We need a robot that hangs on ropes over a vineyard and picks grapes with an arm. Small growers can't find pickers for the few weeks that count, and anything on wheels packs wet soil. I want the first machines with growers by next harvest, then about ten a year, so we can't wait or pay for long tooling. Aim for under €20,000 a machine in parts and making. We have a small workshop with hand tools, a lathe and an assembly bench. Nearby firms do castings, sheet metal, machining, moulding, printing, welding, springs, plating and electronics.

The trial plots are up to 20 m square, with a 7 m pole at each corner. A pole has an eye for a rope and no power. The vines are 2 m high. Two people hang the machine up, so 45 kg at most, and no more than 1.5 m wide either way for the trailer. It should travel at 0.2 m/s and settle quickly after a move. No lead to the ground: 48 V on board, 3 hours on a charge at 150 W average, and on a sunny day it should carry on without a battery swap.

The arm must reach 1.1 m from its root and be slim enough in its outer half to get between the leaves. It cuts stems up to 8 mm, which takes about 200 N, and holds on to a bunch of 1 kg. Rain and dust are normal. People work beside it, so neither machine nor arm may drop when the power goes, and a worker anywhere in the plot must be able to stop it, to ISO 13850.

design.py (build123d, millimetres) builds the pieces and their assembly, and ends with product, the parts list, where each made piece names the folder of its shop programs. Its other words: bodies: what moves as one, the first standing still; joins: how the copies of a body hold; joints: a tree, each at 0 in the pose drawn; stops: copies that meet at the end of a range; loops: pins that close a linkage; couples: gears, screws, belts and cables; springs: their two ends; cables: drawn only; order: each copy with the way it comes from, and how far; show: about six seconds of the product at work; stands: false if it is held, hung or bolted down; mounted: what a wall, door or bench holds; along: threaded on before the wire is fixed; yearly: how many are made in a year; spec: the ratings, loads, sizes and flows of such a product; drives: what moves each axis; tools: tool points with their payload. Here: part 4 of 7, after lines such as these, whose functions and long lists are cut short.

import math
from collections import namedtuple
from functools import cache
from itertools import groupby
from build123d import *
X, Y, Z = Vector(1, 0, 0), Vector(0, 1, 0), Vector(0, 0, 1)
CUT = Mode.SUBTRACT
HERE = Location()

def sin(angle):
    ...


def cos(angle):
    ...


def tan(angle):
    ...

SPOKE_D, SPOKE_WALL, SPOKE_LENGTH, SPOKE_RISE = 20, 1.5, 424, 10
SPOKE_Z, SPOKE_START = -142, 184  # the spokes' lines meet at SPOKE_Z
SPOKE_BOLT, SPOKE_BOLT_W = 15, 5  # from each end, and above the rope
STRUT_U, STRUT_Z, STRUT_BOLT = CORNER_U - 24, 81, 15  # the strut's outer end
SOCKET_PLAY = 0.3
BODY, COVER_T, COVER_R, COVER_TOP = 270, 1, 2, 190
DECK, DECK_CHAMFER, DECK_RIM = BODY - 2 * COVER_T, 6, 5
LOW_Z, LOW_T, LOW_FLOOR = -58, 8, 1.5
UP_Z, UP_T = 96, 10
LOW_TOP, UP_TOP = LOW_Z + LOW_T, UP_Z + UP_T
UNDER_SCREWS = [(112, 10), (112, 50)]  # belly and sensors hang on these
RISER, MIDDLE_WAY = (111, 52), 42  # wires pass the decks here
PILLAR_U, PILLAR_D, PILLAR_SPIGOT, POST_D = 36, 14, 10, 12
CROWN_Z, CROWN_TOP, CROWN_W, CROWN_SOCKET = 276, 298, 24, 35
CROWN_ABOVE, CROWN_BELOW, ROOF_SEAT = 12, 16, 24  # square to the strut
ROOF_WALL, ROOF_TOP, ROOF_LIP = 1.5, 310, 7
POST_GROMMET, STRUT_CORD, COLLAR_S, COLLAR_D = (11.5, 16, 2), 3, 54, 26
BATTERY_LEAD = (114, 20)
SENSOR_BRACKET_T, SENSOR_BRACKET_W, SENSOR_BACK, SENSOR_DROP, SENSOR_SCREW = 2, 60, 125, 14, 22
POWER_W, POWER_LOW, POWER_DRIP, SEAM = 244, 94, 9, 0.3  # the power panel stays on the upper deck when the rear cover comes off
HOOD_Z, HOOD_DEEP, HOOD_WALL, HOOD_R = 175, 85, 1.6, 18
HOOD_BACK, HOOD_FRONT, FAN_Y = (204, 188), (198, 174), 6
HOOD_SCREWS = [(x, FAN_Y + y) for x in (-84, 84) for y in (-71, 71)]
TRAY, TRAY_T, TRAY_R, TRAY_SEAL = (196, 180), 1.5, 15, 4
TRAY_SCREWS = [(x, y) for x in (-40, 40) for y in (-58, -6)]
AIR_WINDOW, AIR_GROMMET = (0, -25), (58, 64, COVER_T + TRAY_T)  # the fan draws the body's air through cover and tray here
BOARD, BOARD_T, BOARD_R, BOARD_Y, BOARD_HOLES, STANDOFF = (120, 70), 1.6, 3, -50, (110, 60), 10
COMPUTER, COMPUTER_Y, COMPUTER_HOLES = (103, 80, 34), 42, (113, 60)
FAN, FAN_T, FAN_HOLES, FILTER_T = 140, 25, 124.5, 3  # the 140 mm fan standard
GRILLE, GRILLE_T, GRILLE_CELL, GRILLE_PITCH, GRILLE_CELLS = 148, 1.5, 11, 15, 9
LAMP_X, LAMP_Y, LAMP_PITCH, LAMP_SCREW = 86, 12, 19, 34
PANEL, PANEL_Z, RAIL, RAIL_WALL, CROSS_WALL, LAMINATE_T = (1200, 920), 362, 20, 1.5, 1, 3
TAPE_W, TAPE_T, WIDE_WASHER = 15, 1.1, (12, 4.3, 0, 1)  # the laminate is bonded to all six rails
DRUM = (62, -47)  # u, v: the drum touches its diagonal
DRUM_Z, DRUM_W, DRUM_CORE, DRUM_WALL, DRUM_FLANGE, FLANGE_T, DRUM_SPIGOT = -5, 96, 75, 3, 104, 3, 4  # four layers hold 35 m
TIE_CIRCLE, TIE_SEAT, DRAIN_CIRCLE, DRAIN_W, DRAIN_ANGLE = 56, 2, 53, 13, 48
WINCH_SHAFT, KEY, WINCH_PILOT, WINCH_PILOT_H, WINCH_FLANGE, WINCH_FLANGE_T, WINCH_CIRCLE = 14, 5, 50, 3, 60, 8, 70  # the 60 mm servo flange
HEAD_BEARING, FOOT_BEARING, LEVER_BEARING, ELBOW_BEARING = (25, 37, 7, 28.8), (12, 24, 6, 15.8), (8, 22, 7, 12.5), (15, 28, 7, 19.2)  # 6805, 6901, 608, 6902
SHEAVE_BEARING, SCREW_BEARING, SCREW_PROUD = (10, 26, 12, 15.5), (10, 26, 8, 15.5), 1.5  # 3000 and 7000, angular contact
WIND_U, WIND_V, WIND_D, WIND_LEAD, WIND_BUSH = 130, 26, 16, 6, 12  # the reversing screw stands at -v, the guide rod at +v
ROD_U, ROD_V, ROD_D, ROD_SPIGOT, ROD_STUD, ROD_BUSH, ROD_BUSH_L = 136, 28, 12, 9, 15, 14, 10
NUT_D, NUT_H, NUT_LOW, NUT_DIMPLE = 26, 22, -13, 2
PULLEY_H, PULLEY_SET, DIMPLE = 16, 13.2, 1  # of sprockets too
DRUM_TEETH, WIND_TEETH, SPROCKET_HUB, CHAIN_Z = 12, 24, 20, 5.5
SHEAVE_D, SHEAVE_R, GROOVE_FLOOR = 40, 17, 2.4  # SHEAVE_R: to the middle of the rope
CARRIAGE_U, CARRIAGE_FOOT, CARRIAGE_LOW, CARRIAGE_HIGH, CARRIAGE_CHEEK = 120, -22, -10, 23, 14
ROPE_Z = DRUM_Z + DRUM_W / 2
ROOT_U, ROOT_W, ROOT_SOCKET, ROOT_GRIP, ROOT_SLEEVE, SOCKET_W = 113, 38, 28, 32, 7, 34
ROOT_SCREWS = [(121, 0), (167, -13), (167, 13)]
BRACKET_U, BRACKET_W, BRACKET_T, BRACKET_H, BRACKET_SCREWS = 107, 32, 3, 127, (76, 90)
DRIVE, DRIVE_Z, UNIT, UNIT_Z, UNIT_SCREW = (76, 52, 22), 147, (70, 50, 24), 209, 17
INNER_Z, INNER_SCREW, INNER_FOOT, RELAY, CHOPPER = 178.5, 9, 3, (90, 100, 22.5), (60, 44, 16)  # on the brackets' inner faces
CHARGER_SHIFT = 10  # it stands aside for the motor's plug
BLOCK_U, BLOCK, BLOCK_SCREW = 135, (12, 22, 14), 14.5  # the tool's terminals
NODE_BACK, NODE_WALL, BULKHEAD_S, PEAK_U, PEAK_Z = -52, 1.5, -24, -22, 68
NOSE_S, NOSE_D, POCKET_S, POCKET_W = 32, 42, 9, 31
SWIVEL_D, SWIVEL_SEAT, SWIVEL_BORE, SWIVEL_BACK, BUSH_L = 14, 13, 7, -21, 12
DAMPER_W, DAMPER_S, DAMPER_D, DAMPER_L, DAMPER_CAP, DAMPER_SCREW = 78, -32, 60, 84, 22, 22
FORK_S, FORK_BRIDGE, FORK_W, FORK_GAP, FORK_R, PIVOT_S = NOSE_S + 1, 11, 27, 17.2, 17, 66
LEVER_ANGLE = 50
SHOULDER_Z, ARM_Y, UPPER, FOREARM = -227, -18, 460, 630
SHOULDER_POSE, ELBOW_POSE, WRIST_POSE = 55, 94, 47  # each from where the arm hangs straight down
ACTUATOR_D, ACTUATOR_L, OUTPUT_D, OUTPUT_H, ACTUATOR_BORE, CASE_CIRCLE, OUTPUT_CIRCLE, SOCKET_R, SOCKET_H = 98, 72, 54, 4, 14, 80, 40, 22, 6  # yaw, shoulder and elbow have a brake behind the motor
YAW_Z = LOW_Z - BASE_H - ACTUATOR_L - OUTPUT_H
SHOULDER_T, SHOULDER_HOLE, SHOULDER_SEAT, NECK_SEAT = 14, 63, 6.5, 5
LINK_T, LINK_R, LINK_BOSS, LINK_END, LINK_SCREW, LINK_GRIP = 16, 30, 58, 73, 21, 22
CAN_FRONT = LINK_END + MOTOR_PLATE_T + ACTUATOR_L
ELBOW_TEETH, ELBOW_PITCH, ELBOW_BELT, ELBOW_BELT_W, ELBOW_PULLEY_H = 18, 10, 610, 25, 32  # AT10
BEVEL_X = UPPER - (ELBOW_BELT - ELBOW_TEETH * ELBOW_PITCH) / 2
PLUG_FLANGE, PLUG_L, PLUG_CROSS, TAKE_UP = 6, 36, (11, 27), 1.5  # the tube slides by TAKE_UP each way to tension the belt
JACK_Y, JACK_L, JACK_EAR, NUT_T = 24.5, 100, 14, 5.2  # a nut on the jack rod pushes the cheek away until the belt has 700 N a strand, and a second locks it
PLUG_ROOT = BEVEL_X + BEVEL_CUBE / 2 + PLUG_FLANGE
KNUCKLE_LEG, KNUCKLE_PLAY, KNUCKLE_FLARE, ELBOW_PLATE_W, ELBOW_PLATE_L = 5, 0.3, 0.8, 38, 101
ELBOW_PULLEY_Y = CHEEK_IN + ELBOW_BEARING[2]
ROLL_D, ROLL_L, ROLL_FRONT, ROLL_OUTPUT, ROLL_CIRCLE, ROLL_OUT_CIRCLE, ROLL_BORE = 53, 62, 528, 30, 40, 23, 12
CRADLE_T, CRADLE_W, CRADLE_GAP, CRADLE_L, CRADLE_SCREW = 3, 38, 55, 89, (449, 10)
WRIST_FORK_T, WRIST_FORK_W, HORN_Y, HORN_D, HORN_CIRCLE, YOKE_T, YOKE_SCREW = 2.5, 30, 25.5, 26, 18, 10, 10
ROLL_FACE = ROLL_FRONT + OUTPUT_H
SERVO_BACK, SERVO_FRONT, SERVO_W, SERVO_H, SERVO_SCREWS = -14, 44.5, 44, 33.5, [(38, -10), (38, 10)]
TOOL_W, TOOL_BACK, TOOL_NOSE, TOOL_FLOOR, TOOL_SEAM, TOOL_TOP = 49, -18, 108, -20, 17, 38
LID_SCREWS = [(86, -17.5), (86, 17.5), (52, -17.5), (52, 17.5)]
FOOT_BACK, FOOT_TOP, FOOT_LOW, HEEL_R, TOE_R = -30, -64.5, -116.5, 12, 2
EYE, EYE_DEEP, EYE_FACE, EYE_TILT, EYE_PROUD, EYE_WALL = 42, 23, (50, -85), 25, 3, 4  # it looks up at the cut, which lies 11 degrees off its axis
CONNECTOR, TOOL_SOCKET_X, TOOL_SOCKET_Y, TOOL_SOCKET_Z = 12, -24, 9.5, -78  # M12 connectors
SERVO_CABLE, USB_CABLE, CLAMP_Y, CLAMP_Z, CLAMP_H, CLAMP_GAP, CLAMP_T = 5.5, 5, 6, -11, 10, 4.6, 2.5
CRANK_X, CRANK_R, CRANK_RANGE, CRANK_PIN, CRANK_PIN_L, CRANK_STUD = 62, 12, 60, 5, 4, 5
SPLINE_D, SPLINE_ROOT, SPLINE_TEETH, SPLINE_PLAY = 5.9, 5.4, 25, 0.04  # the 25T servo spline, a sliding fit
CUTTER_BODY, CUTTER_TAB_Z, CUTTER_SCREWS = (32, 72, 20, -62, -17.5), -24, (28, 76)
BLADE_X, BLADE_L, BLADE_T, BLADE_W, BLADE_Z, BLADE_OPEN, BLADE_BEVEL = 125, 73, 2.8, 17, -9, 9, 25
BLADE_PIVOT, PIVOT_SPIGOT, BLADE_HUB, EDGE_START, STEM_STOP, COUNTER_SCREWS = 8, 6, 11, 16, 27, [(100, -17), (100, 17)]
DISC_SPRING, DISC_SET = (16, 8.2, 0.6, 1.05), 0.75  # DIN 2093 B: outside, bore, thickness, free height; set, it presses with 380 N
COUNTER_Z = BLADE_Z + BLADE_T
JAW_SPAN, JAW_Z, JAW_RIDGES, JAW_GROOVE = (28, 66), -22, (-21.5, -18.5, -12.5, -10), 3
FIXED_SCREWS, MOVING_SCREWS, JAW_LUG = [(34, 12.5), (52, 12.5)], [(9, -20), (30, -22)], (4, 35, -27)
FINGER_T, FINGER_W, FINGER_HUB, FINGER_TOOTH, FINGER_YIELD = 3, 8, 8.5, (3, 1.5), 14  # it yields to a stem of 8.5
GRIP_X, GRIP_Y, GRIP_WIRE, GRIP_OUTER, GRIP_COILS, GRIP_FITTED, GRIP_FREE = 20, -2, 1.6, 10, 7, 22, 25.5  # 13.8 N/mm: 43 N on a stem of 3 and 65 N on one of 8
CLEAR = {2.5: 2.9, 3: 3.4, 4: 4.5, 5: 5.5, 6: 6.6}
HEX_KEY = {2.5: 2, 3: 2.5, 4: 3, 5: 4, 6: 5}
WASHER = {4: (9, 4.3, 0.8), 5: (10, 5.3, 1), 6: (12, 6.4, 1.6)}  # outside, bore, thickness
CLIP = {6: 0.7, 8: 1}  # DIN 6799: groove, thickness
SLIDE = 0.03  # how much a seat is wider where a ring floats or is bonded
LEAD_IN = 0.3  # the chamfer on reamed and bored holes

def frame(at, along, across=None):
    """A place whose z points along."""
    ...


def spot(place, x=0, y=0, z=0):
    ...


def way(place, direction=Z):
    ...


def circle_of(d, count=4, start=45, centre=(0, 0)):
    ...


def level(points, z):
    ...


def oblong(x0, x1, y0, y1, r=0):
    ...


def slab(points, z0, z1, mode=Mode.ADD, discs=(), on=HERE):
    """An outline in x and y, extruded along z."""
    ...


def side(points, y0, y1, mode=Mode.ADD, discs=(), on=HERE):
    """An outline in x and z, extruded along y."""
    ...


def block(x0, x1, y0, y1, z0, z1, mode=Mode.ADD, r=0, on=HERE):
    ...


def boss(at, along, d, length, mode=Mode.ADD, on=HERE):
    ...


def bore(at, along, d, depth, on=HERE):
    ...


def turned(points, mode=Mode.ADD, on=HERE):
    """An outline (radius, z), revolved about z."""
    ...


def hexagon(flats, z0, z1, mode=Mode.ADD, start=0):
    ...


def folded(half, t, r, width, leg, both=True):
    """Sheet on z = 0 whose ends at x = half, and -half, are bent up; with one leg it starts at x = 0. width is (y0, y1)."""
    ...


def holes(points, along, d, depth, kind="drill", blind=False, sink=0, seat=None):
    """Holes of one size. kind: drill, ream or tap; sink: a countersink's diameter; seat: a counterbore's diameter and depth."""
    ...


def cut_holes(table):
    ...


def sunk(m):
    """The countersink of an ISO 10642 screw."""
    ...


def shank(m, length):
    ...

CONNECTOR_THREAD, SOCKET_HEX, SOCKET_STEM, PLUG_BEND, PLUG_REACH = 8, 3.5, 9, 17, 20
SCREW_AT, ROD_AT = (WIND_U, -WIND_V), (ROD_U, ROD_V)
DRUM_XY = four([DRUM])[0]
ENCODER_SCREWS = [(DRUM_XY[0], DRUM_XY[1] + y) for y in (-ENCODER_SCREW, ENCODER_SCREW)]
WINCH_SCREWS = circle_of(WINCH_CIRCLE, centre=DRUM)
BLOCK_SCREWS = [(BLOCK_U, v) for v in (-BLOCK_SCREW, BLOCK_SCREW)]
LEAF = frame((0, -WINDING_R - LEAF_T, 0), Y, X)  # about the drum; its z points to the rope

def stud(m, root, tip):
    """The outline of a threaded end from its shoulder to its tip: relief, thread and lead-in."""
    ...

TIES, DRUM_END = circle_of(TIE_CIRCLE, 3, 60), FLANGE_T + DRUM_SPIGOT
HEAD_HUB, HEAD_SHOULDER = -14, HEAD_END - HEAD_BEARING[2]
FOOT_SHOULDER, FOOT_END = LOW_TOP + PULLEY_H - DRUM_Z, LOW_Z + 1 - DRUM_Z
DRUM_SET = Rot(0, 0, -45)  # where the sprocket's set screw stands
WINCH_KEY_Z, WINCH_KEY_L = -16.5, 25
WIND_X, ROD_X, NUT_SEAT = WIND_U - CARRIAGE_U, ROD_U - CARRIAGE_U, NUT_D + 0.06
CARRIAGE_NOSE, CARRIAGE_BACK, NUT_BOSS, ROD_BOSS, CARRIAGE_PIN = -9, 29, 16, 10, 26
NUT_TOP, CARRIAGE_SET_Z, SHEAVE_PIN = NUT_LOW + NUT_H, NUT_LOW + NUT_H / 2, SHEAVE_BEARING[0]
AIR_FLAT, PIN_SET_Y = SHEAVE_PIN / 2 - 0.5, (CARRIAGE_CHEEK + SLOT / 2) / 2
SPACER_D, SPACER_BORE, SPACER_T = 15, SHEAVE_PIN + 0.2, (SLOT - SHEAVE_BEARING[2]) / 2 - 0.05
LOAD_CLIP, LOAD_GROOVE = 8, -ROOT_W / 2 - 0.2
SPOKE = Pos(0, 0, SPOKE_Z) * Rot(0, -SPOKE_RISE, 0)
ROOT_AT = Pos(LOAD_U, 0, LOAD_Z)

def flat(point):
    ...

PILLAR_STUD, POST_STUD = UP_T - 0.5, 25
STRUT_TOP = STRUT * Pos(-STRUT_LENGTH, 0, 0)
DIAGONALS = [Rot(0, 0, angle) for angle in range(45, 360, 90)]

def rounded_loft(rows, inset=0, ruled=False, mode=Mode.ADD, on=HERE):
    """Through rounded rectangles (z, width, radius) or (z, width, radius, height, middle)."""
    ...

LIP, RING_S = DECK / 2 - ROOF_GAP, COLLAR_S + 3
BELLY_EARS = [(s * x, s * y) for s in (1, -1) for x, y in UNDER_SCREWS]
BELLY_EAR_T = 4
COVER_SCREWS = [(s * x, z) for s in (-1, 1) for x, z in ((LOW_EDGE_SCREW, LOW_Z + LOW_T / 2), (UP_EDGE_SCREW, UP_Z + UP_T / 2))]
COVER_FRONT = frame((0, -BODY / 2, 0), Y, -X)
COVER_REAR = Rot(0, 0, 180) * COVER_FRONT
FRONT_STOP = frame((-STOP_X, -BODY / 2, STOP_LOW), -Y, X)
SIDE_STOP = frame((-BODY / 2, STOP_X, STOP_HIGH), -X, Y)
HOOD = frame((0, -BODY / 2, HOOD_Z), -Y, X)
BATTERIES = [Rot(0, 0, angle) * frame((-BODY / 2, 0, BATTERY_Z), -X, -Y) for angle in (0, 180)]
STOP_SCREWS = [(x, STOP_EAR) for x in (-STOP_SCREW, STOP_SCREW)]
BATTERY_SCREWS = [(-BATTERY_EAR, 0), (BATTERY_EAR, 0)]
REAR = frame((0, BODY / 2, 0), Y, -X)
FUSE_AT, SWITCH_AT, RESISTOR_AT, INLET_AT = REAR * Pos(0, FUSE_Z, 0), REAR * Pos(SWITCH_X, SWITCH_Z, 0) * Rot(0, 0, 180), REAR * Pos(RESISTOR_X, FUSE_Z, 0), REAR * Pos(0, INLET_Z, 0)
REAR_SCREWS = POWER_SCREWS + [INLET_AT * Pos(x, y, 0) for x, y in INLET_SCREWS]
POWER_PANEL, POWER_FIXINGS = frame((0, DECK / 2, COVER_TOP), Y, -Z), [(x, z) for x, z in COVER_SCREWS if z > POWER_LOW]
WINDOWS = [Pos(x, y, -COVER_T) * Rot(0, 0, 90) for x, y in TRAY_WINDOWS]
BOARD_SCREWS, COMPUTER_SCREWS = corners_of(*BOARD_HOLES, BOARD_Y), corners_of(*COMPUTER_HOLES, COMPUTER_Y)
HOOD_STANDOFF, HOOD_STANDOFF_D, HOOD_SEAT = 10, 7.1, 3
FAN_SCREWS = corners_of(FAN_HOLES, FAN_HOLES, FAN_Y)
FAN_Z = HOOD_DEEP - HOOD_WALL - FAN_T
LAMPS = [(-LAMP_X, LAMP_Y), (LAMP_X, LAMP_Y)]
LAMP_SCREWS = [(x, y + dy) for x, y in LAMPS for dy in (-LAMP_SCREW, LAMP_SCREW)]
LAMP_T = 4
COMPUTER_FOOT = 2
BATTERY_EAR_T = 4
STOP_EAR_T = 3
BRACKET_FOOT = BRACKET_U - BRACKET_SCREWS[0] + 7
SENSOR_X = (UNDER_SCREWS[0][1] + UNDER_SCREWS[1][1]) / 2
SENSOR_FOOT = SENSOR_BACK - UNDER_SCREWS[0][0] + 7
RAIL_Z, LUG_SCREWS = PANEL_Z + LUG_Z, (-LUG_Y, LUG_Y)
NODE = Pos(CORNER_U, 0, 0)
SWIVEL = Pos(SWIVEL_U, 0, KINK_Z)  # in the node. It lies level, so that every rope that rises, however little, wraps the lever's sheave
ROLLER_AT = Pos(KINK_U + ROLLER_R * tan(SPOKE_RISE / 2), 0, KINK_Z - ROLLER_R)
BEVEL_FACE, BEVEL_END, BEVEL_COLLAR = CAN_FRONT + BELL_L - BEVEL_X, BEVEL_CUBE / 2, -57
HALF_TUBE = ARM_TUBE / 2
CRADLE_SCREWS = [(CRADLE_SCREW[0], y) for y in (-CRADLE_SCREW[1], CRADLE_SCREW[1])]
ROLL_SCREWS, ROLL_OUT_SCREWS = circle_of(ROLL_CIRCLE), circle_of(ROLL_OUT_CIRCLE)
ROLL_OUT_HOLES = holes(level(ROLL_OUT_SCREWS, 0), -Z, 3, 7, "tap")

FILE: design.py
@cache
def make_roll_output():
    r, b, back = ROLL_OUTPUT / 2, ROLL_BORE / 2, -OUTPUT_H - ROLL_L
    with BuildPart() as p:
        turned([(b, back), (b + 1.5, back), (b + 1.5, -14), (r, -14), (r, 0), (b, 0)])
        cut_holes(ROLL_OUT_HOLES)
    return p.part


CRADLE_HOLES = holes([(x, y, 0) for x, y in ROLL_SCREWS if x > 0], Z, CLEAR[3], CRADLE_T, sink=sunk(3))


@cache
def make_cradle():
    # One half: the whole U is too deep for the brake's punch
    with BuildPart() as p:
        folded(CRADLE_GAP / 2 + CRADLE_T, CRADLE_T, CRADLE_T, (-CRADLE_W / 2, CRADLE_W / 2), CRADLE_L, False)
        block(0, 0.25, -CRADLE_W / 2, CRADLE_W / 2, 0, CRADLE_T, CUT)
        bore((0, 0, 0), Z, ROLL_OUTPUT + 1, CRADLE_T)
        cut_holes(CRADLE_HOLES + holes([(-CRADLE_GAP, y, ROLL_FRONT + CRADLE_T - x) for x, y in CRADLE_SCREWS], X, CLEAR[4], 2 * CRADLE_GAP))
    return p.part


HORN_SCREWS, FORK_REACH, CABLE_BUSH = circle_of(HORN_CIRCLE), FOREARM - ROLL_FACE, 14
YOKE_SCREWS = [(y, YOKE_T / 2) for y in (-YOKE_SCREW, YOKE_SCREW)]
YOKE_HOLES = holes(level(ROLL_OUT_SCREWS, YOKE_T), -Z, CLEAR[3], YOKE_T) + holes([(0, 0, YOKE_T)], -Z, CABLE_BUSH, YOKE_T)
YOKE_END_HOLES = [h for hand in (1, -1) for h in holes([(hand * HORN_Y, y, z) for y, z in YOKE_SCREWS], X * -hand, 3, 8, "tap", True)]


@cache
def make_wrist_yoke():
    with BuildPart() as p:
        block(-HORN_Y, HORN_Y, -WRIST_FORK_W / 2, WRIST_FORK_W / 2, 0, YOKE_T)
        cut_holes(YOKE_HOLES + YOKE_END_HOLES)
    return p.part


@cache
def make_wrist_plate():
    r = WRIST_FORK_W / 2
    with BuildPart() as p:
        slab([(-FORK_REACH, -r, 1.5), (0, -r), (0, r), (-FORK_REACH, r, 1.5)], 0, WRIST_FORK_T, discs=[(0, 0, r)])
        cut_holes(holes(level(HORN_SCREWS, 0), Z, CLEAR[2.5], WRIST_FORK_T) + holes([(x - FORK_REACH, y, 0) for y, x in YOKE_SCREWS], Z, CLEAR[3], WRIST_FORK_T))
    return p.part


# ---------------------------------------------------------------- Tool

SERVO_HOLES = [h for hand in (1, -1) for h in holes([(x, hand * SERVO_W / 2, z) for x, z in SERVO_SCREWS], Y * -hand, 2.5, 5, "tap")]
HORN_HOLES = [h for hand in (1, -1) for h in holes([(x, hand * HORN_Y, z) for x, z in HORN_SCREWS], Y * -hand, 2.5, 5, "tap")]


@cache
def make_pitch_case():
    with BuildPart() as p:
        side(oblong(SERVO_BACK, SERVO_FRONT, -SERVO_H / 2, SERVO_H / 2, 3), -SERVO_W / 2, SERVO_W / 2)
        bore((0, -SERVO_W / 2, 0), Y, 10.1, SERVO_W)
        for hand in (1, -1):
            bore((0, hand * SERVO_W / 2, 0), Y * -hand, HORN_D + 0.2, 2.1)
        cut_holes(SERVO_HOLES)
    return p.part


@cache
def make_pitch_horn():
    r, inner = HORN_D / 2, SERVO_W / 2 - 2
    with BuildPart() as p:
        turned([(0, -HORN_Y), (r, -HORN_Y), (r, -inner), (5, -inner), (5, inner), (r, inner), (r, HORN_Y), (0, HORN_Y)], on=frame((0, 0, 0), Y))
        cut_holes(HORN_HOLES)
    return p.part


TOOL_SIDE, TOOL_ROOM = TOOL_W / 2, SERVO_W / 2 + 0.2
EYE_AT = Pos(EYE_FACE[0], 0, EYE_FACE[1]) * Rot(0, -EYE_TILT, 0) * Pos(-EYE_DEEP, 0, 0)
EYE_SCREWS, FOOT_FRONT, FOOT_HALF = [(-EYE_WALL, y, 0) for y in (-10, 10)], EYE_DEEP - EYE_PROUD, EYE / 2 + 2.5
EYE_HOLES = holes([(0, y, 0) for _, y, _ in EYE_SCREWS], X, 3, 5, "tap")
CHIN = spot(EYE_AT, 0, 0, -FOOT_HALF)
HEEL_X = CHIN.X - (CHIN.Z - FOOT_LOW) / tan(EYE_TILT)  # where the sole meets the slope under the camera
CLAMP = frame((TOOL_BACK - CLAMP_GAP, 0, CLAMP_Z), -X, Y)

@cache
def make_tool_body():
    x0, x1, w, _, _ = CUTTER_BODY
    floor, toe = -SERVO_H / 2, spot(EYE_AT, FOOT_FRONT + 30, 0, -FOOT_HALF)
    with BuildPart() as p:
        side([(FOOT_BACK, FOOT_TOP, 10), (FOOT_BACK + 4, FOOT_LOW + 16, 12), (10, FOOT_LOW, 20), (HEEL_X, FOOT_LOW, HEEL_R), flat(toe), (toe.X, FOOT_TOP)], -TOOL_SIDE, TOOL_SIDE)
        fillet([e for e in p.edges().filter_by(Axis.Y, reverse=True) if e.center().X < toe.X - 1], 7)
        block(FOOT_FRONT, FOOT_FRONT + 80, -TOOL_SIDE, TOOL_SIDE, -60, 60, CUT, on=EYE_AT)
        fillet(p.faces().sort_by(Axis(EYE_AT.position, way(EYE_AT, X)))[-1].edges(), TOE_R)
        rounded_loft([(FOOT_TOP - 2, 30, 12, 38, 3), (-42, 27, 12, 33, 1), (TOOL_FLOOR + 1, 32, 12, 36, -5)], on=Rot(0, 0, 90))  # grip
        side([(TOOL_BACK, TOOL_SEAM), (TOOL_BACK, TOOL_FLOOR, 6), (TOOL_NOSE, TOOL_FLOOR, 4), (TOOL_NOSE, BLADE_Z - 1), (TOOL_NOSE - 16, BLADE_Z - 1), (TOOL_NOSE - 16, TOOL_SEAM)], -TOOL_SIDE, TOOL_SIDE)
        block(CUTTER_SCREWS[0] - 8, CUTTER_SCREWS[1] + 6, -w / 2 - 2.5, w / 2 + 2.5, CUTTER_TAB_Z - 9, floor - 1, r=3)
        block(SERVO_BACK - 0.3, TOOL_NOSE + 1, -TOOL_ROOM, TOOL_ROOM, floor, TOOL_SEAM, CUT)
        for x, y in LID_SCREWS:
            block(x - 4.5, x + 4.5, min(y - 4, y + 4, y * 1.3), max(y - 4, y + 4, y * 1.3), 2, TOOL_SEAM)
            bore((x, y, TOOL_SEAM), -Z, 2.3, 12)
        for x, y in COUNTER_SCREWS:
            boss((x, y, floor), Z, 10, COUNTER_Z - floor)
            bore((x, y, COUNTER_Z), -Z, CLEAR[4], 20)
        side([(-HORN_D / 2 - 0.5, TOOL_SEAM + 1), (-HORN_D / 2 - 0.5, 0), (HORN_D / 2 + 0.5, 0), (HORN_D / 2 + 0.5, TOOL_SEAM + 1)], -TOOL_SIDE, TOOL_SIDE, CUT, [(0, 0, HORN_D / 2 + 0.5)])
        cut_holes(holes([(x, -TOOL_SIDE, z) for x, z in SERVO_SCREWS], Y, CLEAR[2.5], TOOL_W))
        block(x0 - 0.3, x1 + 0.3, -w / 2 - 0.3, w / 2 + 0.3, CUTTER_TAB_Z - 10, floor, CUT)
        block(CUTTER_SCREWS[0] - 4.3, CUTTER_SCREWS[1] + 4.3, -w / 2 - 0.3, w / 2 + 0.3, CUTTER_TAB_Z, floor, CUT)
        cut_holes(holes([(x, 0, CUTTER_TAB_Z) for x in CUTTER_SCREWS], -Z, 2.3, 9))
        block(-EYE / 2 - 0.3, EYE / 2 + 0.3, -EYE / 2 - 0.3, EYE / 2 + 0.3, 0, EYE_DEEP, CUT, 6.3, EYE_AT * frame((0, 0, 0), X, Y))
        side([(-4, floor), (-12, -42), (-11, FOOT_TOP - 6), (8, FOOT_TOP - 6), (9, -42), (16, floor)], -7, 7, CUT)  # wire way
        side([(TOOL_SOCKET_X + SOCKET_LONG, FOOT_TOP - 3), (TOOL_SOCKET_X + SOCKET_LONG, FOOT_LOW + 13), (11, FOOT_LOW + 3), flat(spot(EYE_AT, -EYE_WALL, 0, -18.5)), flat(spot(EYE_AT, -EYE_WALL, 0, 31.5))], -19, 19, CUT)
        bore((24, 0, FOOT_LOW), Z, 6, 6)  # all inside is sealed, and what runs in drains here
        block(-EYE_WALL, 0, -7, 7, 5, 16, CUT, on=EYE_AT)  # for the camera's plug
        for y in (-TOOL_SOCKET_Y, TOOL_SOCKET_Y):
            bore((TOOL_SOCKET_X, y, TOOL_SOCKET_Z), X, CONNECTOR + SOCKET_PLAY, SOCKET_LONG)
            bore((TOOL_SOCKET_X, y, TOOL_SOCKET_Z), -X, 16, 12)
        for at in EYE_SCREWS:
            bore(at, X, CLEAR[3], EYE_WALL, EYE_AT)
            bore(at, -X, 7, 70, EYE_AT)
        block(-11, 11, -CLAMP_H / 2, CLAMP_H / 2, -CLAMP_GAP - 3, -CLAMP_GAP, on=CLAMP)  # the clamp's seat and its post
        block(-3, 3, -CLAMP_H / 2, CLAMP_H / 2, -CLAMP_GAP, 0, on=CLAMP)
        bore((0, 0, 0), -Z, 2.3, 7.5, CLAMP)
    return p.part


@cache
def make_cable_clamp():
    """It holds both cables near the pitch axis, so that no pull reaches the plugs."""
    with BuildPart() as p:
        block(-11, 11, -CLAMP_H / 2, CLAMP_H / 2, -2, CLAMP_T, r=1.5)
        block(-4.5, 4.5, -CLAMP_H / 2, CLAMP_H / 2, -2, 0, CUT)
        for x, d in ((-CLAMP_Y, SERVO_CABLE), (CLAMP_Y, USB_CABLE)):
            bore((x, -CLAMP_H / 2, d / 2 - CLAMP_GAP - 0.3), Y, d, CLAMP_H)  # it squeezes the sheath by 0.3
        bore((0, 0, 0), Z, 3.3, CLAMP_T)
    return p.part


SOCKET_LONG, SOCKET_RIM = 12, 1.5


@cache
def make_tool_socket():
    r = CONNECTOR / 2
    with BuildPart() as p:
        turned([(0, -SOCKET_LONG), (r, -SOCKET_LONG), (r, 0), (r + 1.5, 0), (r + 1.5, SOCKET_RIM), (r, SOCKET_RIM), (r, SOCKET_RIM + CONNECTOR_THREAD), (0, SOCKET_RIM + CONNECTOR_THREAD)])
    return p.part


LID_SEAT = TOOL_SEAM + 4


@cache
def make_tool_lid():
    front, low = TOOL_NOSE - 16, COUNTER_Z + BLADE_T + 6
    with BuildPart() as p:
        side([(TOOL_BACK, TOOL_SEAM), (front + 0.3, TOOL_SEAM), (front + 0.3, low), (TOOL_NOSE, low), (TOOL_NOSE - 4, TOOL_TOP - 8, 10), (front - 14, TOOL_TOP, 30), (TOOL_BACK + 4, TOOL_TOP, 10)], -TOOL_SIDE, TOOL_SIDE)
        fillet([e for e in p.edges() if abs(abs(e.center().Y) - TOOL_SIDE) < 0.01 and e.center().Z > TOOL_SEAM - 0.5 and abs(e.center().Z - TOOL_SEAM) > 0.01], 2)
        side([(TOOL_BACK + 2.5, TOOL_SEAM - 1), (front + 3, TOOL_SEAM - 1), (front + 3, low), (TOOL_NOSE - 2.5, low), (TOOL_NOSE - 6.3, TOOL_TOP - 10, 8), (front - 14, TOOL_TOP - 2.5, 28), (TOOL_BACK + 6, TOOL_TOP - 2.5, 8)],
             -TOOL_ROOM, TOOL_ROOM, CUT)
        for x, y in LID_SCREWS:
            block(x - 5, x + 5, min(y - 5, y + 5, y * 1.3), max(y - 5, y + 5, y * 1.3), TOOL_SEAM, TOOL_TOP - 7)
            cut_holes(holes([(x, y, TOOL_TOP)], -Z, 3.3, TOOL_TOP - TOOL_SEAM, seat=(6.6, TOOL_TOP - LID_SEAT)))
    return p.part


@cache
def make_eye():
    with BuildPart() as p:
        slab(oblong(-EYE / 2, EYE / 2, -EYE / 2, EYE / 2, 6), 0, EYE_DEEP, on=frame((0, 0, 0), X, Y))
        for y in (-9, 9):
            bore((EYE_DEEP, y, 0), -X, 10, 1)
        cut_holes(EYE_HOLES)
    return p.part


CUTTER_TAB_T, HORN_Z, SPLINE_TOP = 2.5, (-16, BLADE_Z - 1), -12.5
SPLINE_HOLES = holes([(0, 0, SPLINE_TOP)], -Z, 3, 7, "tap")
CRANK_HOLES = holes([(CRANK_R, 0, HORN_Z[1])], -Z, 3, HORN_Z[1] - HORN_Z[0], "tap")


def spline(play, z0, z1, mode=Mode.ADD):
    """The servo's serrations, wider by play."""
    tips, roots = circle_of(SPLINE_D + play, SPLINE_TEETH, 0), circle_of(SPLINE_ROOT + play, SPLINE_TEETH, 180 / SPLINE_TEETH)
    slab([point for tooth in zip(tips, roots) for point in tooth], z0, z1, mode)


@cache
def make_cutter_case():
    x0, x1, w, low, high = CUTTER_BODY
    with BuildPart() as p:
        block(x0, x1, -w / 2, w / 2, low, high, r=2)
        block(CUTTER_SCREWS[0] - 4, CUTTER_SCREWS[1] + 4, -w / 2, w / 2, CUTTER_TAB_Z, CUTTER_TAB_Z + CUTTER_TAB_T, r=2)
        bore((CRANK_X, 0, high), -Z, 6.06, 10)
        cut_holes(holes([(x, 0, CUTTER_TAB_Z) for x in CUTTER_SCREWS], Z, 3.2, CUTTER_TAB_T))
    return p.part


@cache
def make_cutter_crank():
    """It slides onto the spline, which turns it; its screw clamps it to the shaft's end."""
    with BuildPart() as p:
        slab([(0, -6), (CRANK_R, -5), (CRANK_R, 5), (0, 6)], *HORN_Z, discs=[(0, 0, 6.5), (CRANK_R, 0, 5.2)])
        spline(SPLINE_PLAY, HORN_Z[0], SPLINE_TOP, CUT)
        turned([(0, HORN_Z[0]), (SPLINE_D / 2 + LEAD_IN, HORN_Z[0]), (0, HORN_Z[0] + SPLINE_D / 2 + LEAD_IN)], CUT)
        cut_holes(holes([(0, 0, HORN_Z[1])], -Z, CLEAR[3], 3, sink=sunk(3)) + CRANK_HOLES)
    return p.part


@cache
def make_crank_pin():
    r = CRANK_PIN / 2
    with BuildPart() as p:
        turned([*shank(3, CRANK_STUD), (1.5, 0), (r, 0), (r, CRANK_PIN_L), (4, CRANK_PIN_L), (4, CRANK_PIN_L + 3), (0, CRANK_PIN_L + 3)])
        hexagon(HEX_KEY[3], CRANK_PIN_L + 1, CRANK_PIN_L + 3, CUT)
    return p.part


@cache
def make_cutter_shaft():
    foot = HORN_Z[0] - 0.5
    with BuildPart() as p:
        boss((0, 0, foot), -Z, 6, foot - CUTTER_BODY[4] + 9.9)
        spline(0, foot, SPLINE_TOP)
        cut_holes(SPLINE_HOLES)
    return p.part


# Both blades have their pivot at the origin and their edge along x. The moving one is drawn shut; its tail is turned by BLADE_OPEN.
TAIL = Rot(0, 0, BLADE_OPEN)
TAIL_SLOT = (CRANK_X + CRANK_R * cos(CRANK_RANGE + 20) - BLADE_X, CRANK_X + CRANK_R + 0.5 - BLADE_X)
PIVOT_HOLE, SPIGOT_HOLE = (holes([(0, 0, BLADE_T)], -Z, d, BLADE_T, sink=d + 2 * LEAD_IN) for d in (BLADE_PIVOT, PIVOT_SPIGOT + SLIDE))  # ground after hardening
EDGE_LAND = 0.03  # honed


def blade_tip(hand):
    return [(BLADE_L, 0), (BLADE_L, hand * 4), (BLADE_L - 16, hand * BLADE_W, 30)]


@cache
def make_blade():
    with BuildPart() as p:
        slab([(0, 0), *blade_tip(-1), (12, -BLADE_W, 10), (-5, -8)], 0, BLADE_T, discs=[(0, 0, BLADE_HUB)])
        slab([(JAW_LUG[0], -8), (JAW_LUG[0], JAW_LUG[2], 3), (JAW_LUG[1], JAW_LUG[2], 3), (JAW_LUG[1] + 12, -BLADE_W), (JAW_LUG[1], -8)], 0, BLADE_T)
        slab(oblong(TAIL_SLOT[0] - 7, 0, -6.5, 6.5, 4), 0, BLADE_T, on=TAIL)
        slab(oblong(TAIL_SLOT[0] - 2.6, TAIL_SLOT[1] + 2.6, -CRANK_PIN / 2 - 0.1, CRANK_PIN / 2 + 0.1, 2.5), 0, BLADE_T, CUT, on=TAIL)
        rise = BLADE_T - EDGE_LAND
        slab([(0, 0), (0, rise), (-rise / tan(BLADE_BEVEL), 0)], EDGE_START, BLADE_L, CUT, on=frame((0, 0, 0), X, Y))
        cut_holes(PIVOT_HOLE + holes(level(MOVING_SCREWS, 0), Z, 3.2, BLADE_T))
    return p.part


@cache
def make_counter_blade():
    x, y = COUNTER_SCREWS[1][0] - BLADE_X, COUNTER_SCREWS[1][1]
    with BuildPart() as p:
        slab([(STEM_STOP, 0), *blade_tip(1), (-12, BLADE_W), (x + 5, y + 6, 4), (x - 6, y + 6, 4), (x - 6, -y - 6, 4), (x + 5, -y - 6, 4), (-10, -BLADE_HUB), (STEM_STOP, -BLADE_HUB, 2)], 0, BLADE_T)  # its heel stops a stem between the jaws
        cut_holes(SPIGOT_HOLE + holes([(x, -y, 0), (x, y, 0)], Z, CLEAR[4], BLADE_T) + holes(level(FIXED_SCREWS, 0), Z, 3.2, BLADE_T))
    return p.part


PIVOT_GRIP, PIVOT_STUD, PIVOT_HEAD, PIVOT_FLATS = DISC_SET + BLADE_T + 1.5, 11, 4, 12
FINGER_CLIP = -PIVOT_HEAD - FINGER_T - 0.3
PIVOT_GROOVE, PIVOT_END = (FINGER_CLIP - CLIP[6] - 0.05, FINGER_CLIP), FINGER_CLIP - 2.2


@cache
def make_blade_pivot():
    """Its nut clamps the counter blade to its shoulder; the spring under its head presses the blades together. The finger turns below the head."""
    r, s, shoulder = BLADE_PIVOT / 2 - 0.02, PIVOT_SPIGOT / 2, DISC_SET + BLADE_T
    with BuildPart() as p:
        turned([(0, PIVOT_END), (r - 0.4, PIVOT_END), (r, PIVOT_END + 0.4), (r, PIVOT_GROOVE[0]), (3, PIVOT_GROOVE[0]), (3, FINGER_CLIP), (r, FINGER_CLIP), (r, -PIVOT_HEAD),
                (6.5, -PIVOT_HEAD), (7, 0.5 - PIVOT_HEAD), (7, 0), (r, 0), (r, shoulder), (s, shoulder), (s, PIVOT_GRIP), *stud(6, PIVOT_GRIP, PIVOT_GRIP + PIVOT_STUD)])
        for hand in (1, -1):
            block(hand * PIVOT_FLATS / 2, hand * 8, -8, 8, -PIVOT_HEAD, 0, CUT)  # for a spanner
    return p.part


@cache
def make_disc_spring():
    """Drawn free."""
    outside, inside, t, high = DISC_SPRING
    with BuildPart() as p:
        turned([(outside / 2, 0), (outside / 2, t), (inside / 2, high), (inside / 2, high - t)])
    return p.part


# The sprung finger closes with the blade and kinks the stem between the fixed jaw's ridges; it keeps its grip when the blade has cut through.
FINGER_Z = BLADE_Z - DISC_SET - PIVOT_HEAD - 0.15 - FINGER_T
GRIP_Z, GRIP_SPIGOT = FINGER_Z + FINGER_T / 2, 5.5
FINGER_HOLES = holes([(0, 0, FINGER_T)], -Z, BLADE_PIVOT, FINGER_T, "ream")


@cache
def make_finger():
    (pitch, deep), (start, end), ear, half = FINGER_TOOTH, JAW_SPAN, JAW_LUG[0], GRIP_SPIGOT / 2
    teeth = [(end - k * pitch / 2, -deep * (k % 2)) for k in range(2 * int((end - start) / pitch) + 1)]
    with BuildPart() as p:
        slab([(0, -6), (GRIP_X - 8, -6), (GRIP_X - 6, GRIP_Y), (GRIP_X - half, GRIP_Y), (GRIP_X - half, GRIP_Y - 4, 1), (GRIP_X + half, GRIP_Y - 4, 1), (GRIP_X + half, GRIP_Y), (GRIP_X + 6, GRIP_Y), (start, -FINGER_W, 1),
              (end - 20, -FINGER_W), (end, -4, 1), *teeth, (start - 1, 0), (start - 2, 6, 2), (0, 6)], 0, FINGER_T, discs=[(0, 0, FINGER_HUB)])
        slab([(ear, 0), (ear, -17, 1), (ear - 6, -17, 2), (ear - 8, 0)], 0, FINGER_T)  # the spring holds this ear against the moving jaw
        cut_holes(FINGER_HOLES)
    return p.part


@cache
def make_grip_spring():
    with BuildPart() as p:
        turned(oblong(GRIP_OUTER / 2 - GRIP_WIRE, GRIP_OUTER / 2, 0, GRIP_FITTED))
    return p.part


@cache
def make_moving_jaw():
    """It seats the finger's spring, and stops the finger both ways."""
    back, front, out = JAW_LUG
    seat, room = GRIP_Y - GRIP_FITTED, GRIP_OUTER / 2 + 1
    with BuildPart() as p:
        slab([(back, -11), (back, out, 3), (front, out, 3), (front, -11)], JAW_Z, BLADE_Z)
        block(GRIP_X - room, GRIP_X + room, seat, 0, JAW_Z, BLADE_Z, CUT)
        block(GRIP_X, JAW_SPAN[1], -FINGER_W, 10, JAW_Z, BLADE_Z, CUT, on=Rot(0, 0, -FINGER_YIELD))
        boss((GRIP_X, seat, GRIP_Z), Y, GRIP_SPIGOT + 0.5, 3)
        cut_holes(holes(level(MOVING_SCREWS, BLADE_Z), -Z, 2.3, 10))
    return p.part


@cache
def make_fixed_jaw():
    start, end = JAW_SPAN
    with BuildPart() as p:
        slab([(start, JAW_GROOVE), (end, JAW_GROOVE), (end, 11), (end - 10, BLADE_W, 8), (start, BLADE_W, 2)], JAW_Z - 1, COUNTER_Z)
        for z in JAW_RIDGES:
            slab([(JAW_GROOVE, z - 1.2), (0, z - 0.4), (0, z + 0.4), (JAW_GROOVE, z + 0.4)], start, end, on=frame((0, 0, 0), X, Y))
        cut_holes(holes(level(FIXED_SCREWS, COUNTER_Z), -Z, 2.3, 10))
    return p.part


# ---------------------------------------------------------------- Places


def each(places, *parts):
    return [place * part for place in places for part in parts]


def heads(points, along):
    """Screws whose heads bear on the points and whose shanks point along; nuts that stand the other way."""
    return [frame(p, -along) for p in points]


def stack(place, *heights):
    return [place * Pos(0, 0, z) for z in heights]


# The robot hangs on its ropes; the sole of the tool's foot is its lowest point, at z = 0.
TOOL_DIP = 90 + SHOULDER_POSE - ELBOW_POSE - WRIST_POSE
TOE = (HEEL_X - HEEL_R * tan(EYE_TILT / 2)) * sin(TOOL_DIP) - (FOOT_LOW + HEEL_R) * cos(TOOL_DIP) + HEEL_R
TOP = Pos(0, 0, UPPER * cos(SHOULDER_POSE) + FOREARM * cos(ELBOW_POSE - SHOULDER_POSE) + TOE - SHOULDER_Z)
CORNERS = each([TOP], *DIAGONALS)
SIDES = [TOP * Rot(0, 0, angle) for angle in range(0, 360, 90)]
ACROSS, OVER = Rot(-90, 0, 0), Rot(180, 0, 0)  # z along y; upside down

# In a corner
DRUM_AT, GEARMOTOR = Pos(*DRUM, DRUM_Z), Pos(*DRUM, UP_TOP)
WIND_TURN = Rot(0, 0, math.degrees(math.atan2(SCREW_AT[1] - DRUM[1], SCREW_AT[0] - DRUM[0])))
DRUM_SPROCKET, WIND_SPROCKET = Pos(*DRUM, LOW_TOP) * DRUM_SET, Pos(*SCREW_AT, LOW_TOP)
CARRIAGE = Pos(CARRIAGE_U, 0, ROPE_Z - SHEAVE_R)
CARRIAGE_TRAVEL = (CARRIAGE.position.Z + NUT_LOW - LOW_TOP - PULLEY_H, UP_Z - CARRIAGE.position.Z - CARRIAGE_HIGH)
DRIVE_AT, UNIT_AT = (frame((BRACKET_U, 0, z), X, Y) for z in (DRIVE_Z, UNIT_Z))
INNER_AT = frame((BRACKET_U - BRACKET_T, 0, INNER_Z), -X, -Y)
AXLE, KINK = NODE * SWIVEL, NODE * ROLLER_AT * ACROSS
PIVOT = AXLE * Pos(PIVOT_S, 0, SHEAVE_R)
LEVER = PIVOT * Rot(0, -LEVER_ANGLE, 0) * Rot(90, 0, 0)
DAMPER = AXLE * frame((DAMPER_S, 0, DAMPER_W), X, Y)
DAMPER_SEATS = [DAMPER * Pos(x, 0, BULKHEAD_S - DAMPER_S) for x in (-DAMPER_SCREW, DAMPER_SCREW)]
PULLEY_S, BELT_Z = POCKET_S - 0.5 - PULLEY_H, 1.2
SWIVEL_PULLEYS = [AXLE * frame((PULLEY_S, 0, 0), X, -Z), AXLE * frame((PULLEY_S, 0, DAMPER_W), X, Z)]
SHEAVES = [CARRIAGE * ACROSS, ROOT_AT * ACROSS]
SET_SCREW_TIPS = [(DRUM_SPROCKET, FOOT_BEARING[0] / 2 - DIMPLE), (WIND_SPROCKET, SCREW_BEARING[0] / 2 - DIMPLE), *[(pulley, SWIVEL_D / 2) for pulley in SWIVEL_PULLEYS]]
SPOKE_BOLTS = [SPOKE * Pos(SPOKE_START + s, 0, SPOKE_BOLT_W) for s in (SPOKE_BOLT, SPOKE_LENGTH - SPOKE_BOLT)]

# On the body
HOOD_AT, COVERS = TOP * HOOD, each([TOP], COVER_FRONT, COVER_REAR)
STOPS, PACKS = each([TOP], FRONT_STOP, SIDE_STOP), each([TOP], *BATTERIES)
FAN_AT = HOOD_AT * Pos(0, FAN_Y, FAN_Z)
SENSOR_SIDES = [SIDES[3], SIDES[1]]
SENSOR_AT = frame((SENSOR_BACK, SENSOR_X, LOW_Z - SENSOR_DROP), X, Y)
LAMINATE = TOP * Pos(0, 0, RAIL_Z + RAIL / 2 + TAPE_T)
ROOF_PLUG = TOP * frame((0, 0, ROOF_TOP + SOCKET_HEX), Z, -Y)

# Along the arm
YAW = TOP * Pos(0, 0, YAW_Z)
SHOULDER = TOP * frame((0, SHOULDER_T / 2, SHOULDER_Z), -Y, X)
UPPER_ARM = TOP * Pos(0, ARM_Y, SHOULDER_Z) * Rot(0, 90 + SHOULDER_POSE, 0)
LINK, BEVEL, ELBOW = UPPER_ARM * ACROSS, UPPER_ARM * Pos(BEVEL_X, 0, 0), UPPER_ARM * Pos(UPPER, 0, 0)
MOTOR_PLATE, CAN = (UPPER_ARM * frame((x, 0, 0), X, -Y) for x in (LINK_END, CAN_FRONT + OUTPUT_H))
BELL, DRIVE_HUB = CAN * Pos(0, 0, -OUTPUT_H), CAN * Rot(0, 0, -90)
PLUG = BEVEL * frame((BEVEL_END, 0, 0), X, Z)
TUBE_SEATS = [UPPER_ARM * frame((PLUG_ROOT + x, 0, hand * HALF_TUBE), Z * hand) for hand in (1, -1) for x in PLUG_CROSS]
CHEEKS = [ELBOW * frame((0, hand * HALF_TUBE, 0), Y * hand, X) for hand in (-1, 1)]
BELT_GUARD, JACK = ELBOW * frame((0, BEVEL_END, 0), Y, -X), ELBOW * frame((-ELBOW_PLATE_L, JACK_Y, 0), -X, Z)
FORE_ARM = ELBOW * Rot(0, -ELBOW_POSE, 0)
ELBOW_SHAFT = FORE_ARM * ACROSS
ELBOW_PULLEYS = [BEVEL * frame((0, ELBOW_PULLEY_Y, 0), Y, Z), ELBOW_SHAFT * Pos(0, 0, ELBOW_PULLEY_Y)]
CAPS = [*each(ELBOW_PULLEYS, Pos(0, 0, ELBOW_PULLEY_H)), ELBOW_SHAFT * OVER * Pos(0, 0, ELBOW_PULLEY_Y)]
CRADLE, ROLL = FORE_ARM * frame((ROLL_FRONT + CRADLE_T, 0, 0), -X, Z), FORE_ARM * frame((ROLL_FACE, 0, 0), X, Y)
WRIST = FORE_ARM * Pos(FOREARM, 0, 0)
WRIST_PLATES = [WRIST * frame((0, hand * HORN_Y, 0), Y * hand, X) for hand in (1, -1)]
TOOL = WRIST * Rot(0, -WRIST_POSE, 0)
CRANK, FIXED_JAW = TOOL * Pos(CRANK_X, 0, 0), TOOL * Pos(BLADE_X, 0, 0)
MOVING_JAW = FIXED_JAW * Rot(0, 0, -BLADE_OPEN)
GRIP = MOVING_JAW * frame((GRIP_X, GRIP_Y, GRIP_Z), -Y, X)
TOOL_SOCKETS = [TOOL * frame((TOOL_SOCKET_X, y, TOOL_SOCKET_Z), -X, Z) for y in (-TOOL_SOCKET_Y, TOOL_SOCKET_Y)]
TOOL_PLUGS = each(TOOL_SOCKETS, Pos(0, 0, SOCKET_RIM))

AT = {
    "Lower deck": stack(TOP, LOW_Z),
    "Deck grommet": each(CORNERS, Pos(*RISER, LOW_Z)),
    "Upper deck": stack(TOP, UP_Z),
    "Guide rod": each(CORNERS, Pos(*ROD_AT, LOW_TOP)),
    "Rod nut": each(CORNERS, frame((*ROD_AT, LOW_Z), -Z, X), Pos(*ROD_AT, UP_TOP)),
    "Drum foot": each(CORNERS, DRUM_AT),
    "Drum barrel": each(CORNERS, DRUM_AT),
    "Drum head": each(CORNERS, DRUM_AT * Pos(0, 0, DRUM_W)),
    "Drum hub": each(CORNERS, DRUM_AT * Pos(0, 0, DRUM_W)),
    "Drum guard": each(CORNERS, Pos(*DRUM, LOW_TOP)),
    "Pressure leaf": each(CORNERS, Pos(*DRUM, ROPE_Z) * LEAF),
    "Duct": stack(TOP, LOW_TOP),
    "Rope winding": each(CORNERS, DRUM_AT),
    "Tie screw": each(CORNERS, *each([DRUM_AT], *heads(level(TIES, TIE_SEAT - FLANGE_T), Z))),
    "Encoder magnet": each(CORNERS, DRUM_AT * Pos(0, 0, FOOT_END)),
    "Foot bearing": each(CORNERS, Pos(*DRUM, LOW_TOP - FOOT_BEARING[2])),
    "Head bearing": each(CORNERS, DRUM_AT * Pos(0, 0, DRUM_W + HEAD_SHOULDER)),
    "Gearmotor": each(CORNERS, GEARMOTOR),
    "Winch key": each(CORNERS, GEARMOTOR * frame((WINCH_SHAFT / 2 - 3, 0, WINCH_KEY_Z), X, Z)),
    "Gearmotor screw": each(CORNERS, *heads(level(WINCH_SCREWS, UP_TOP + WINCH_FLANGE_T), -Z)),
    "Drum encoder": each(SIDES, Pos(*DRUM_XY, LOW_Z)),
    "Encoder screw": each(SIDES, *heads(level(ENCODER_SCREWS, LOW_Z - 3), Z)),
    "Drum sprocket": each(CORNERS, DRUM_SPROCKET),
    "Level wind sprocket": each(CORNERS, WIND_SPROCKET),
    "Level wind chain": each(CORNERS, Pos(*DRUM, LOW_TOP + CHAIN_Z) * WIND_TURN),
    "Hub set screw": each(CORNERS, *[hub * frame((tip + 5, 0, PULLEY_SET), X) for hub, tip in SET_SCREW_TIPS]),
    "Reversing screw": each(CORNERS, Pos(*SCREW_AT, 0)),
    "Reversing nut": each(CORNERS, CARRIAGE * Pos(WIND_X, -WIND_V, NUT_LOW)),
    "Screw bearing": each(CORNERS, Pos(*SCREW_AT, LOW_TOP + SCREW_PROUD - SCREW_BEARING[2])),
    "Screw bush": each(CORNERS, frame((*SCREW_AT, UP_Z), -Z)),
    "Carriage": each(CORNERS, CARRIAGE),
    "Rod bush": each(CORNERS, *stack(CARRIAGE * Pos(ROD_X, ROD_V, 0), CARRIAGE_FOOT, CARRIAGE_HIGH - ROD_BUSH_L)),
    "Carriage set screw": each(CORNERS, CARRIAGE * frame((CARRIAGE_BACK, -WIND_V, CARRIAGE_SET_Z), X)),
    "Carriage pin": each(CORNERS, CARRIAGE * frame((0, CARRIAGE_CHEEK, 0), -Y, X)),
    "Pin set screw": each(CORNERS, CARRIAGE * Pos(0, PIN_SET_Y, AIR_FLAT + 8)),
    "Sheave": each(CORNERS, *SHEAVES),
    "Sheave bearing": each(CORNERS, *each(SHEAVES, Pos(0, 0, -SHEAVE_BEARING[2] / 2))),
    "Sheave spacer": each(CORNERS, *each(SHEAVES, *stack(HERE, -SHEAVE_BEARING[2] / 2 - SPACER_T, SHEAVE_BEARING[2] / 2))),
    "Spoke root": each(CORNERS, ROOT_AT),
    "Root sleeve": each(CORNERS, *[Pos(u, v, LOW_Z) for u, v in ROOT_SCREWS]),
    "Root washer": each(CORNERS, *heads(level(ROOT_SCREWS[:1], LOW_Z - ROOT_GRIP), Z)),
    "Root screw": each(CORNERS, *heads(level(ROOT_SCREWS[:1], LOW_Z - ROOT_GRIP - WASHER[5][2]) + level(ROOT_SCREWS[1:], LOW_Z - ROOT_GRIP), Z)),
    "Load pin": each(CORNERS, ROOT_AT * ACROSS),
    "Load pin clip": each(CORNERS, ROOT_AT * ACROSS * Pos(0, 0, LOAD_GROOVE - CLIP[LOAD_CLIP])),
    "Drive bracket": each(CORNERS, Pos(BRACKET_U - BRACKET_FOOT, 0, UP_TOP)),
    "Bracket screw": each(CORNERS, *heads([(u, 0, UP_TOP + BRACKET_T) for u in BRACKET_SCREWS], -Z)),
    "Servo drive": each(CORNERS, DRIVE_AT),
    "Contactor": [CORNERS[0] * UNIT_AT],
    "Solar charger": [CORNERS[1] * UNIT_AT * Pos(CHARGER_SHIFT, 0, 0)],
    "Tool converter": [CORNERS[2] * UNIT_AT],
    "Converter": [CORNERS[3] * UNIT_AT],
    "Brake chopper": [CORNERS[0] * INNER_AT],
    "Precharge unit": [CORNERS[1] * INNER_AT],
    "Stop relay": [CORNERS[2] * INNER_AT],
    "Radio stop": [CORNERS[3] * INNER_AT],
    "Tool terminals": [CORNERS[2] * Pos(BLOCK_U, 0, UP_TOP)],
    "Terminal screw": each(CORNERS[2:3], *heads(level(BLOCK_SCREWS, UP_TOP + 2), -Z)),
    "Inner unit screw": each(CORNERS, *each([INNER_AT], *heads([(x, 0, -BRACKET_T) for x in (-INNER_SCREW, INNER_SCREW)], Z))),
    "Unit screw": each(CORNERS, *each([DRIVE_AT, UNIT_AT], *heads([(0, y, -BRACKET_T) for y in (-UNIT_SCREW, UNIT_SCREW)], Z))),
    "Pillar": each(CORNERS, Pos(PILLAR_U, 0, UP_TOP)),
    "Post": each(CORNERS, Pos(PILLAR_U, 0, CROWN_TOP)),
    "Post stud": each(CORNERS, Pos(PILLAR_U, 0, CROWN_TOP + POST_STUD / 2)),
    "Crown": stack(TOP, CROWN_Z),

    "Crown insert": each(CORNERS, STRUT_TOP * frame((STRUT_BOLT, 0, -CROWN_BELOW), -Z)),
    "Roof": stack(TOP, COVER_TOP),
    "Roof seal": stack(TOP, COVER_TOP),
    "Post grommet": each(CORNERS, Pos(PILLAR_U, 0, ROOF_TOP - POST_GROMMET[2])),
    "Strut seal": each(CORNERS, STRUT_TOP * frame((RING_S + STRUT_CORD / 2, 0, 0), X)),
    "Roof screw": each(CORNERS, STRUT_TOP * Pos(STRUT_BOLT, 0, ROOF_SEAT)),
    "Panel socket": stack(TOP, ROOF_TOP),
    "Panel plug": [ROOF_PLUG],
    "Socket nut": stack(TOP * OVER, ROOF_WALL - ROOF_TOP),
    "Front cover": COVERS[:1],
    "Rear cover": COVERS[1:],
    "Power panel": [TOP * POWER_PANEL],
    "Power panel screw": [TOP * REAR * Pos(x, z, 0) for x, z in POWER_FIXINGS],
    "Seam strip": each(SIDES[::2], frame((DECK / 2, 0, UP_TOP + 0.5), -X, -Y)) + [TOP * frame((hand * POWER_W / 2, DECK / 2, UP_TOP + 0.5), -Y, X) for hand in (1, -1)],
    "Cover screw": [at for k, wall in enumerate(SIDES) for at in each([wall], *heads([(BODY / 2, *p) for p in COVER_SCREWS if k != 1 or p not in POWER_FIXINGS], -X))],
    "Grommet": each(COVERS, Pos(*BATTERY_LEAD, 0)),
    "Battery": PACKS,
    "Battery nut": each(PACKS, *heads(level(BATTERY_SCREWS, -COVER_T), Z)),
    "Battery screw": each(PACKS, *heads(level(BATTERY_SCREWS, BATTERY_EAR_T), -Z)),
    "Stop": STOPS,
    "Stop nut": each(STOPS, *heads(level(STOP_SCREWS, -COVER_T), Z)),
    "Stop screw": each(STOPS, *heads(level(STOP_SCREWS, STOP_EAR_T), -Z)),
    "Fuse box": [TOP * FUSE_AT],
    "Solar switch": [TOP * SWITCH_AT],
    "Brake resistor": [TOP * RESISTOR_AT],
    "Inlet filter": [TOP * INLET_AT],
    "Rear nut": each(each([TOP], *REAR_SCREWS), frame((0, 0, -COVER_T), -Z)),
    "Rear screw": each(each([TOP], *REAR_SCREWS), Pos(0, 0, STOP_EAR_T)),
    "Tray": [HOOD_AT],
    "Tray nut": each([HOOD_AT], *heads(level(TRAY_SCREWS, -COVER_T), Z)),
    "Tray screw": each([HOOD_AT], *heads(level(TRAY_SCREWS, TRAY_T), -Z)),
    "Window grommet": each([HOOD_AT], *WINDOWS),
    "Air grommet": [HOOD_AT * Pos(*AIR_WINDOW, -COVER_T)],
    "Hood seal": stack(HOOD_AT, TRAY_T),
    "Board standoff": [HOOD_AT * Pos(x, y, 0) for x, y in BOARD_SCREWS + COMPUTER_SCREWS],
    "Hood standoff": [HOOD_AT * Pos(x, y, 0) for x, y in HOOD_SCREWS],
    "Control board": [HOOD_AT * Pos(0, BOARD_Y, STANDOFF)],
    "Computer": [HOOD_AT * Pos(0, COMPUTER_Y, STANDOFF)],
    "Board screw": each([HOOD_AT], *heads(level(BOARD_SCREWS, STANDOFF + BOARD_T) + level(COMPUTER_SCREWS, STANDOFF + COMPUTER_FOOT), -Z)),
    "Hood": [HOOD_AT],
    "Hood screw": each([HOOD_AT], *heads(level(HOOD_SCREWS, HOOD_STANDOFF + HOOD_SEAT), -Z)),
    "Fan": [FAN_AT],
    "Dust filter": stack(FAN_AT, HOOD_DEEP - FAN_Z),
    "Grille": stack(FAN_AT, HOOD_DEEP - FAN_Z + FILTER_T),
    "Fan screw": each([HOOD_AT], *heads(level(FAN_SCREWS, HOOD_DEEP + FILTER_T + GRILLE_T), -Z)),
    "Fan nut": each([HOOD_AT], *heads(level(FAN_SCREWS, FAN_Z), Z)),
    "Lamp strip": [HOOD_AT * Pos(x, y, HOOD_DEEP) for x, y in LAMPS],
    "Lamp lens": [HOOD_AT * Pos(x, y + k * LAMP_PITCH, HOOD_DEEP + LAMP_T) for x, y in LAMPS for k in (-1, 0, 1)],
    "Lamp screw": each([HOOD_AT], *heads(level(LAMP_SCREWS, HOOD_DEEP + LAMP_T), -Z)),
    "Belly": stack(TOP, LOW_Z),
    "Belly screw": each([TOP], *heads(level(BELLY_EARS, LOW_Z - BELLY_EAR_T), Z)),
    "Sensor bracket": each(SENSOR_SIDES, Pos(SENSOR_BACK - SENSOR_FOOT, SENSOR_X, LOW_Z) * OVER),
    "Sensor bracket screw": each(SENSOR_SIDES, *heads(level(UNDER_SCREWS, LOW_Z - SENSOR_BRACKET_T), Z)),
    "Stereo camera": [SENSOR_SIDES[0] * SENSOR_AT],
    "Lidar": [SENSOR_SIDES[1] * SENSOR_AT],
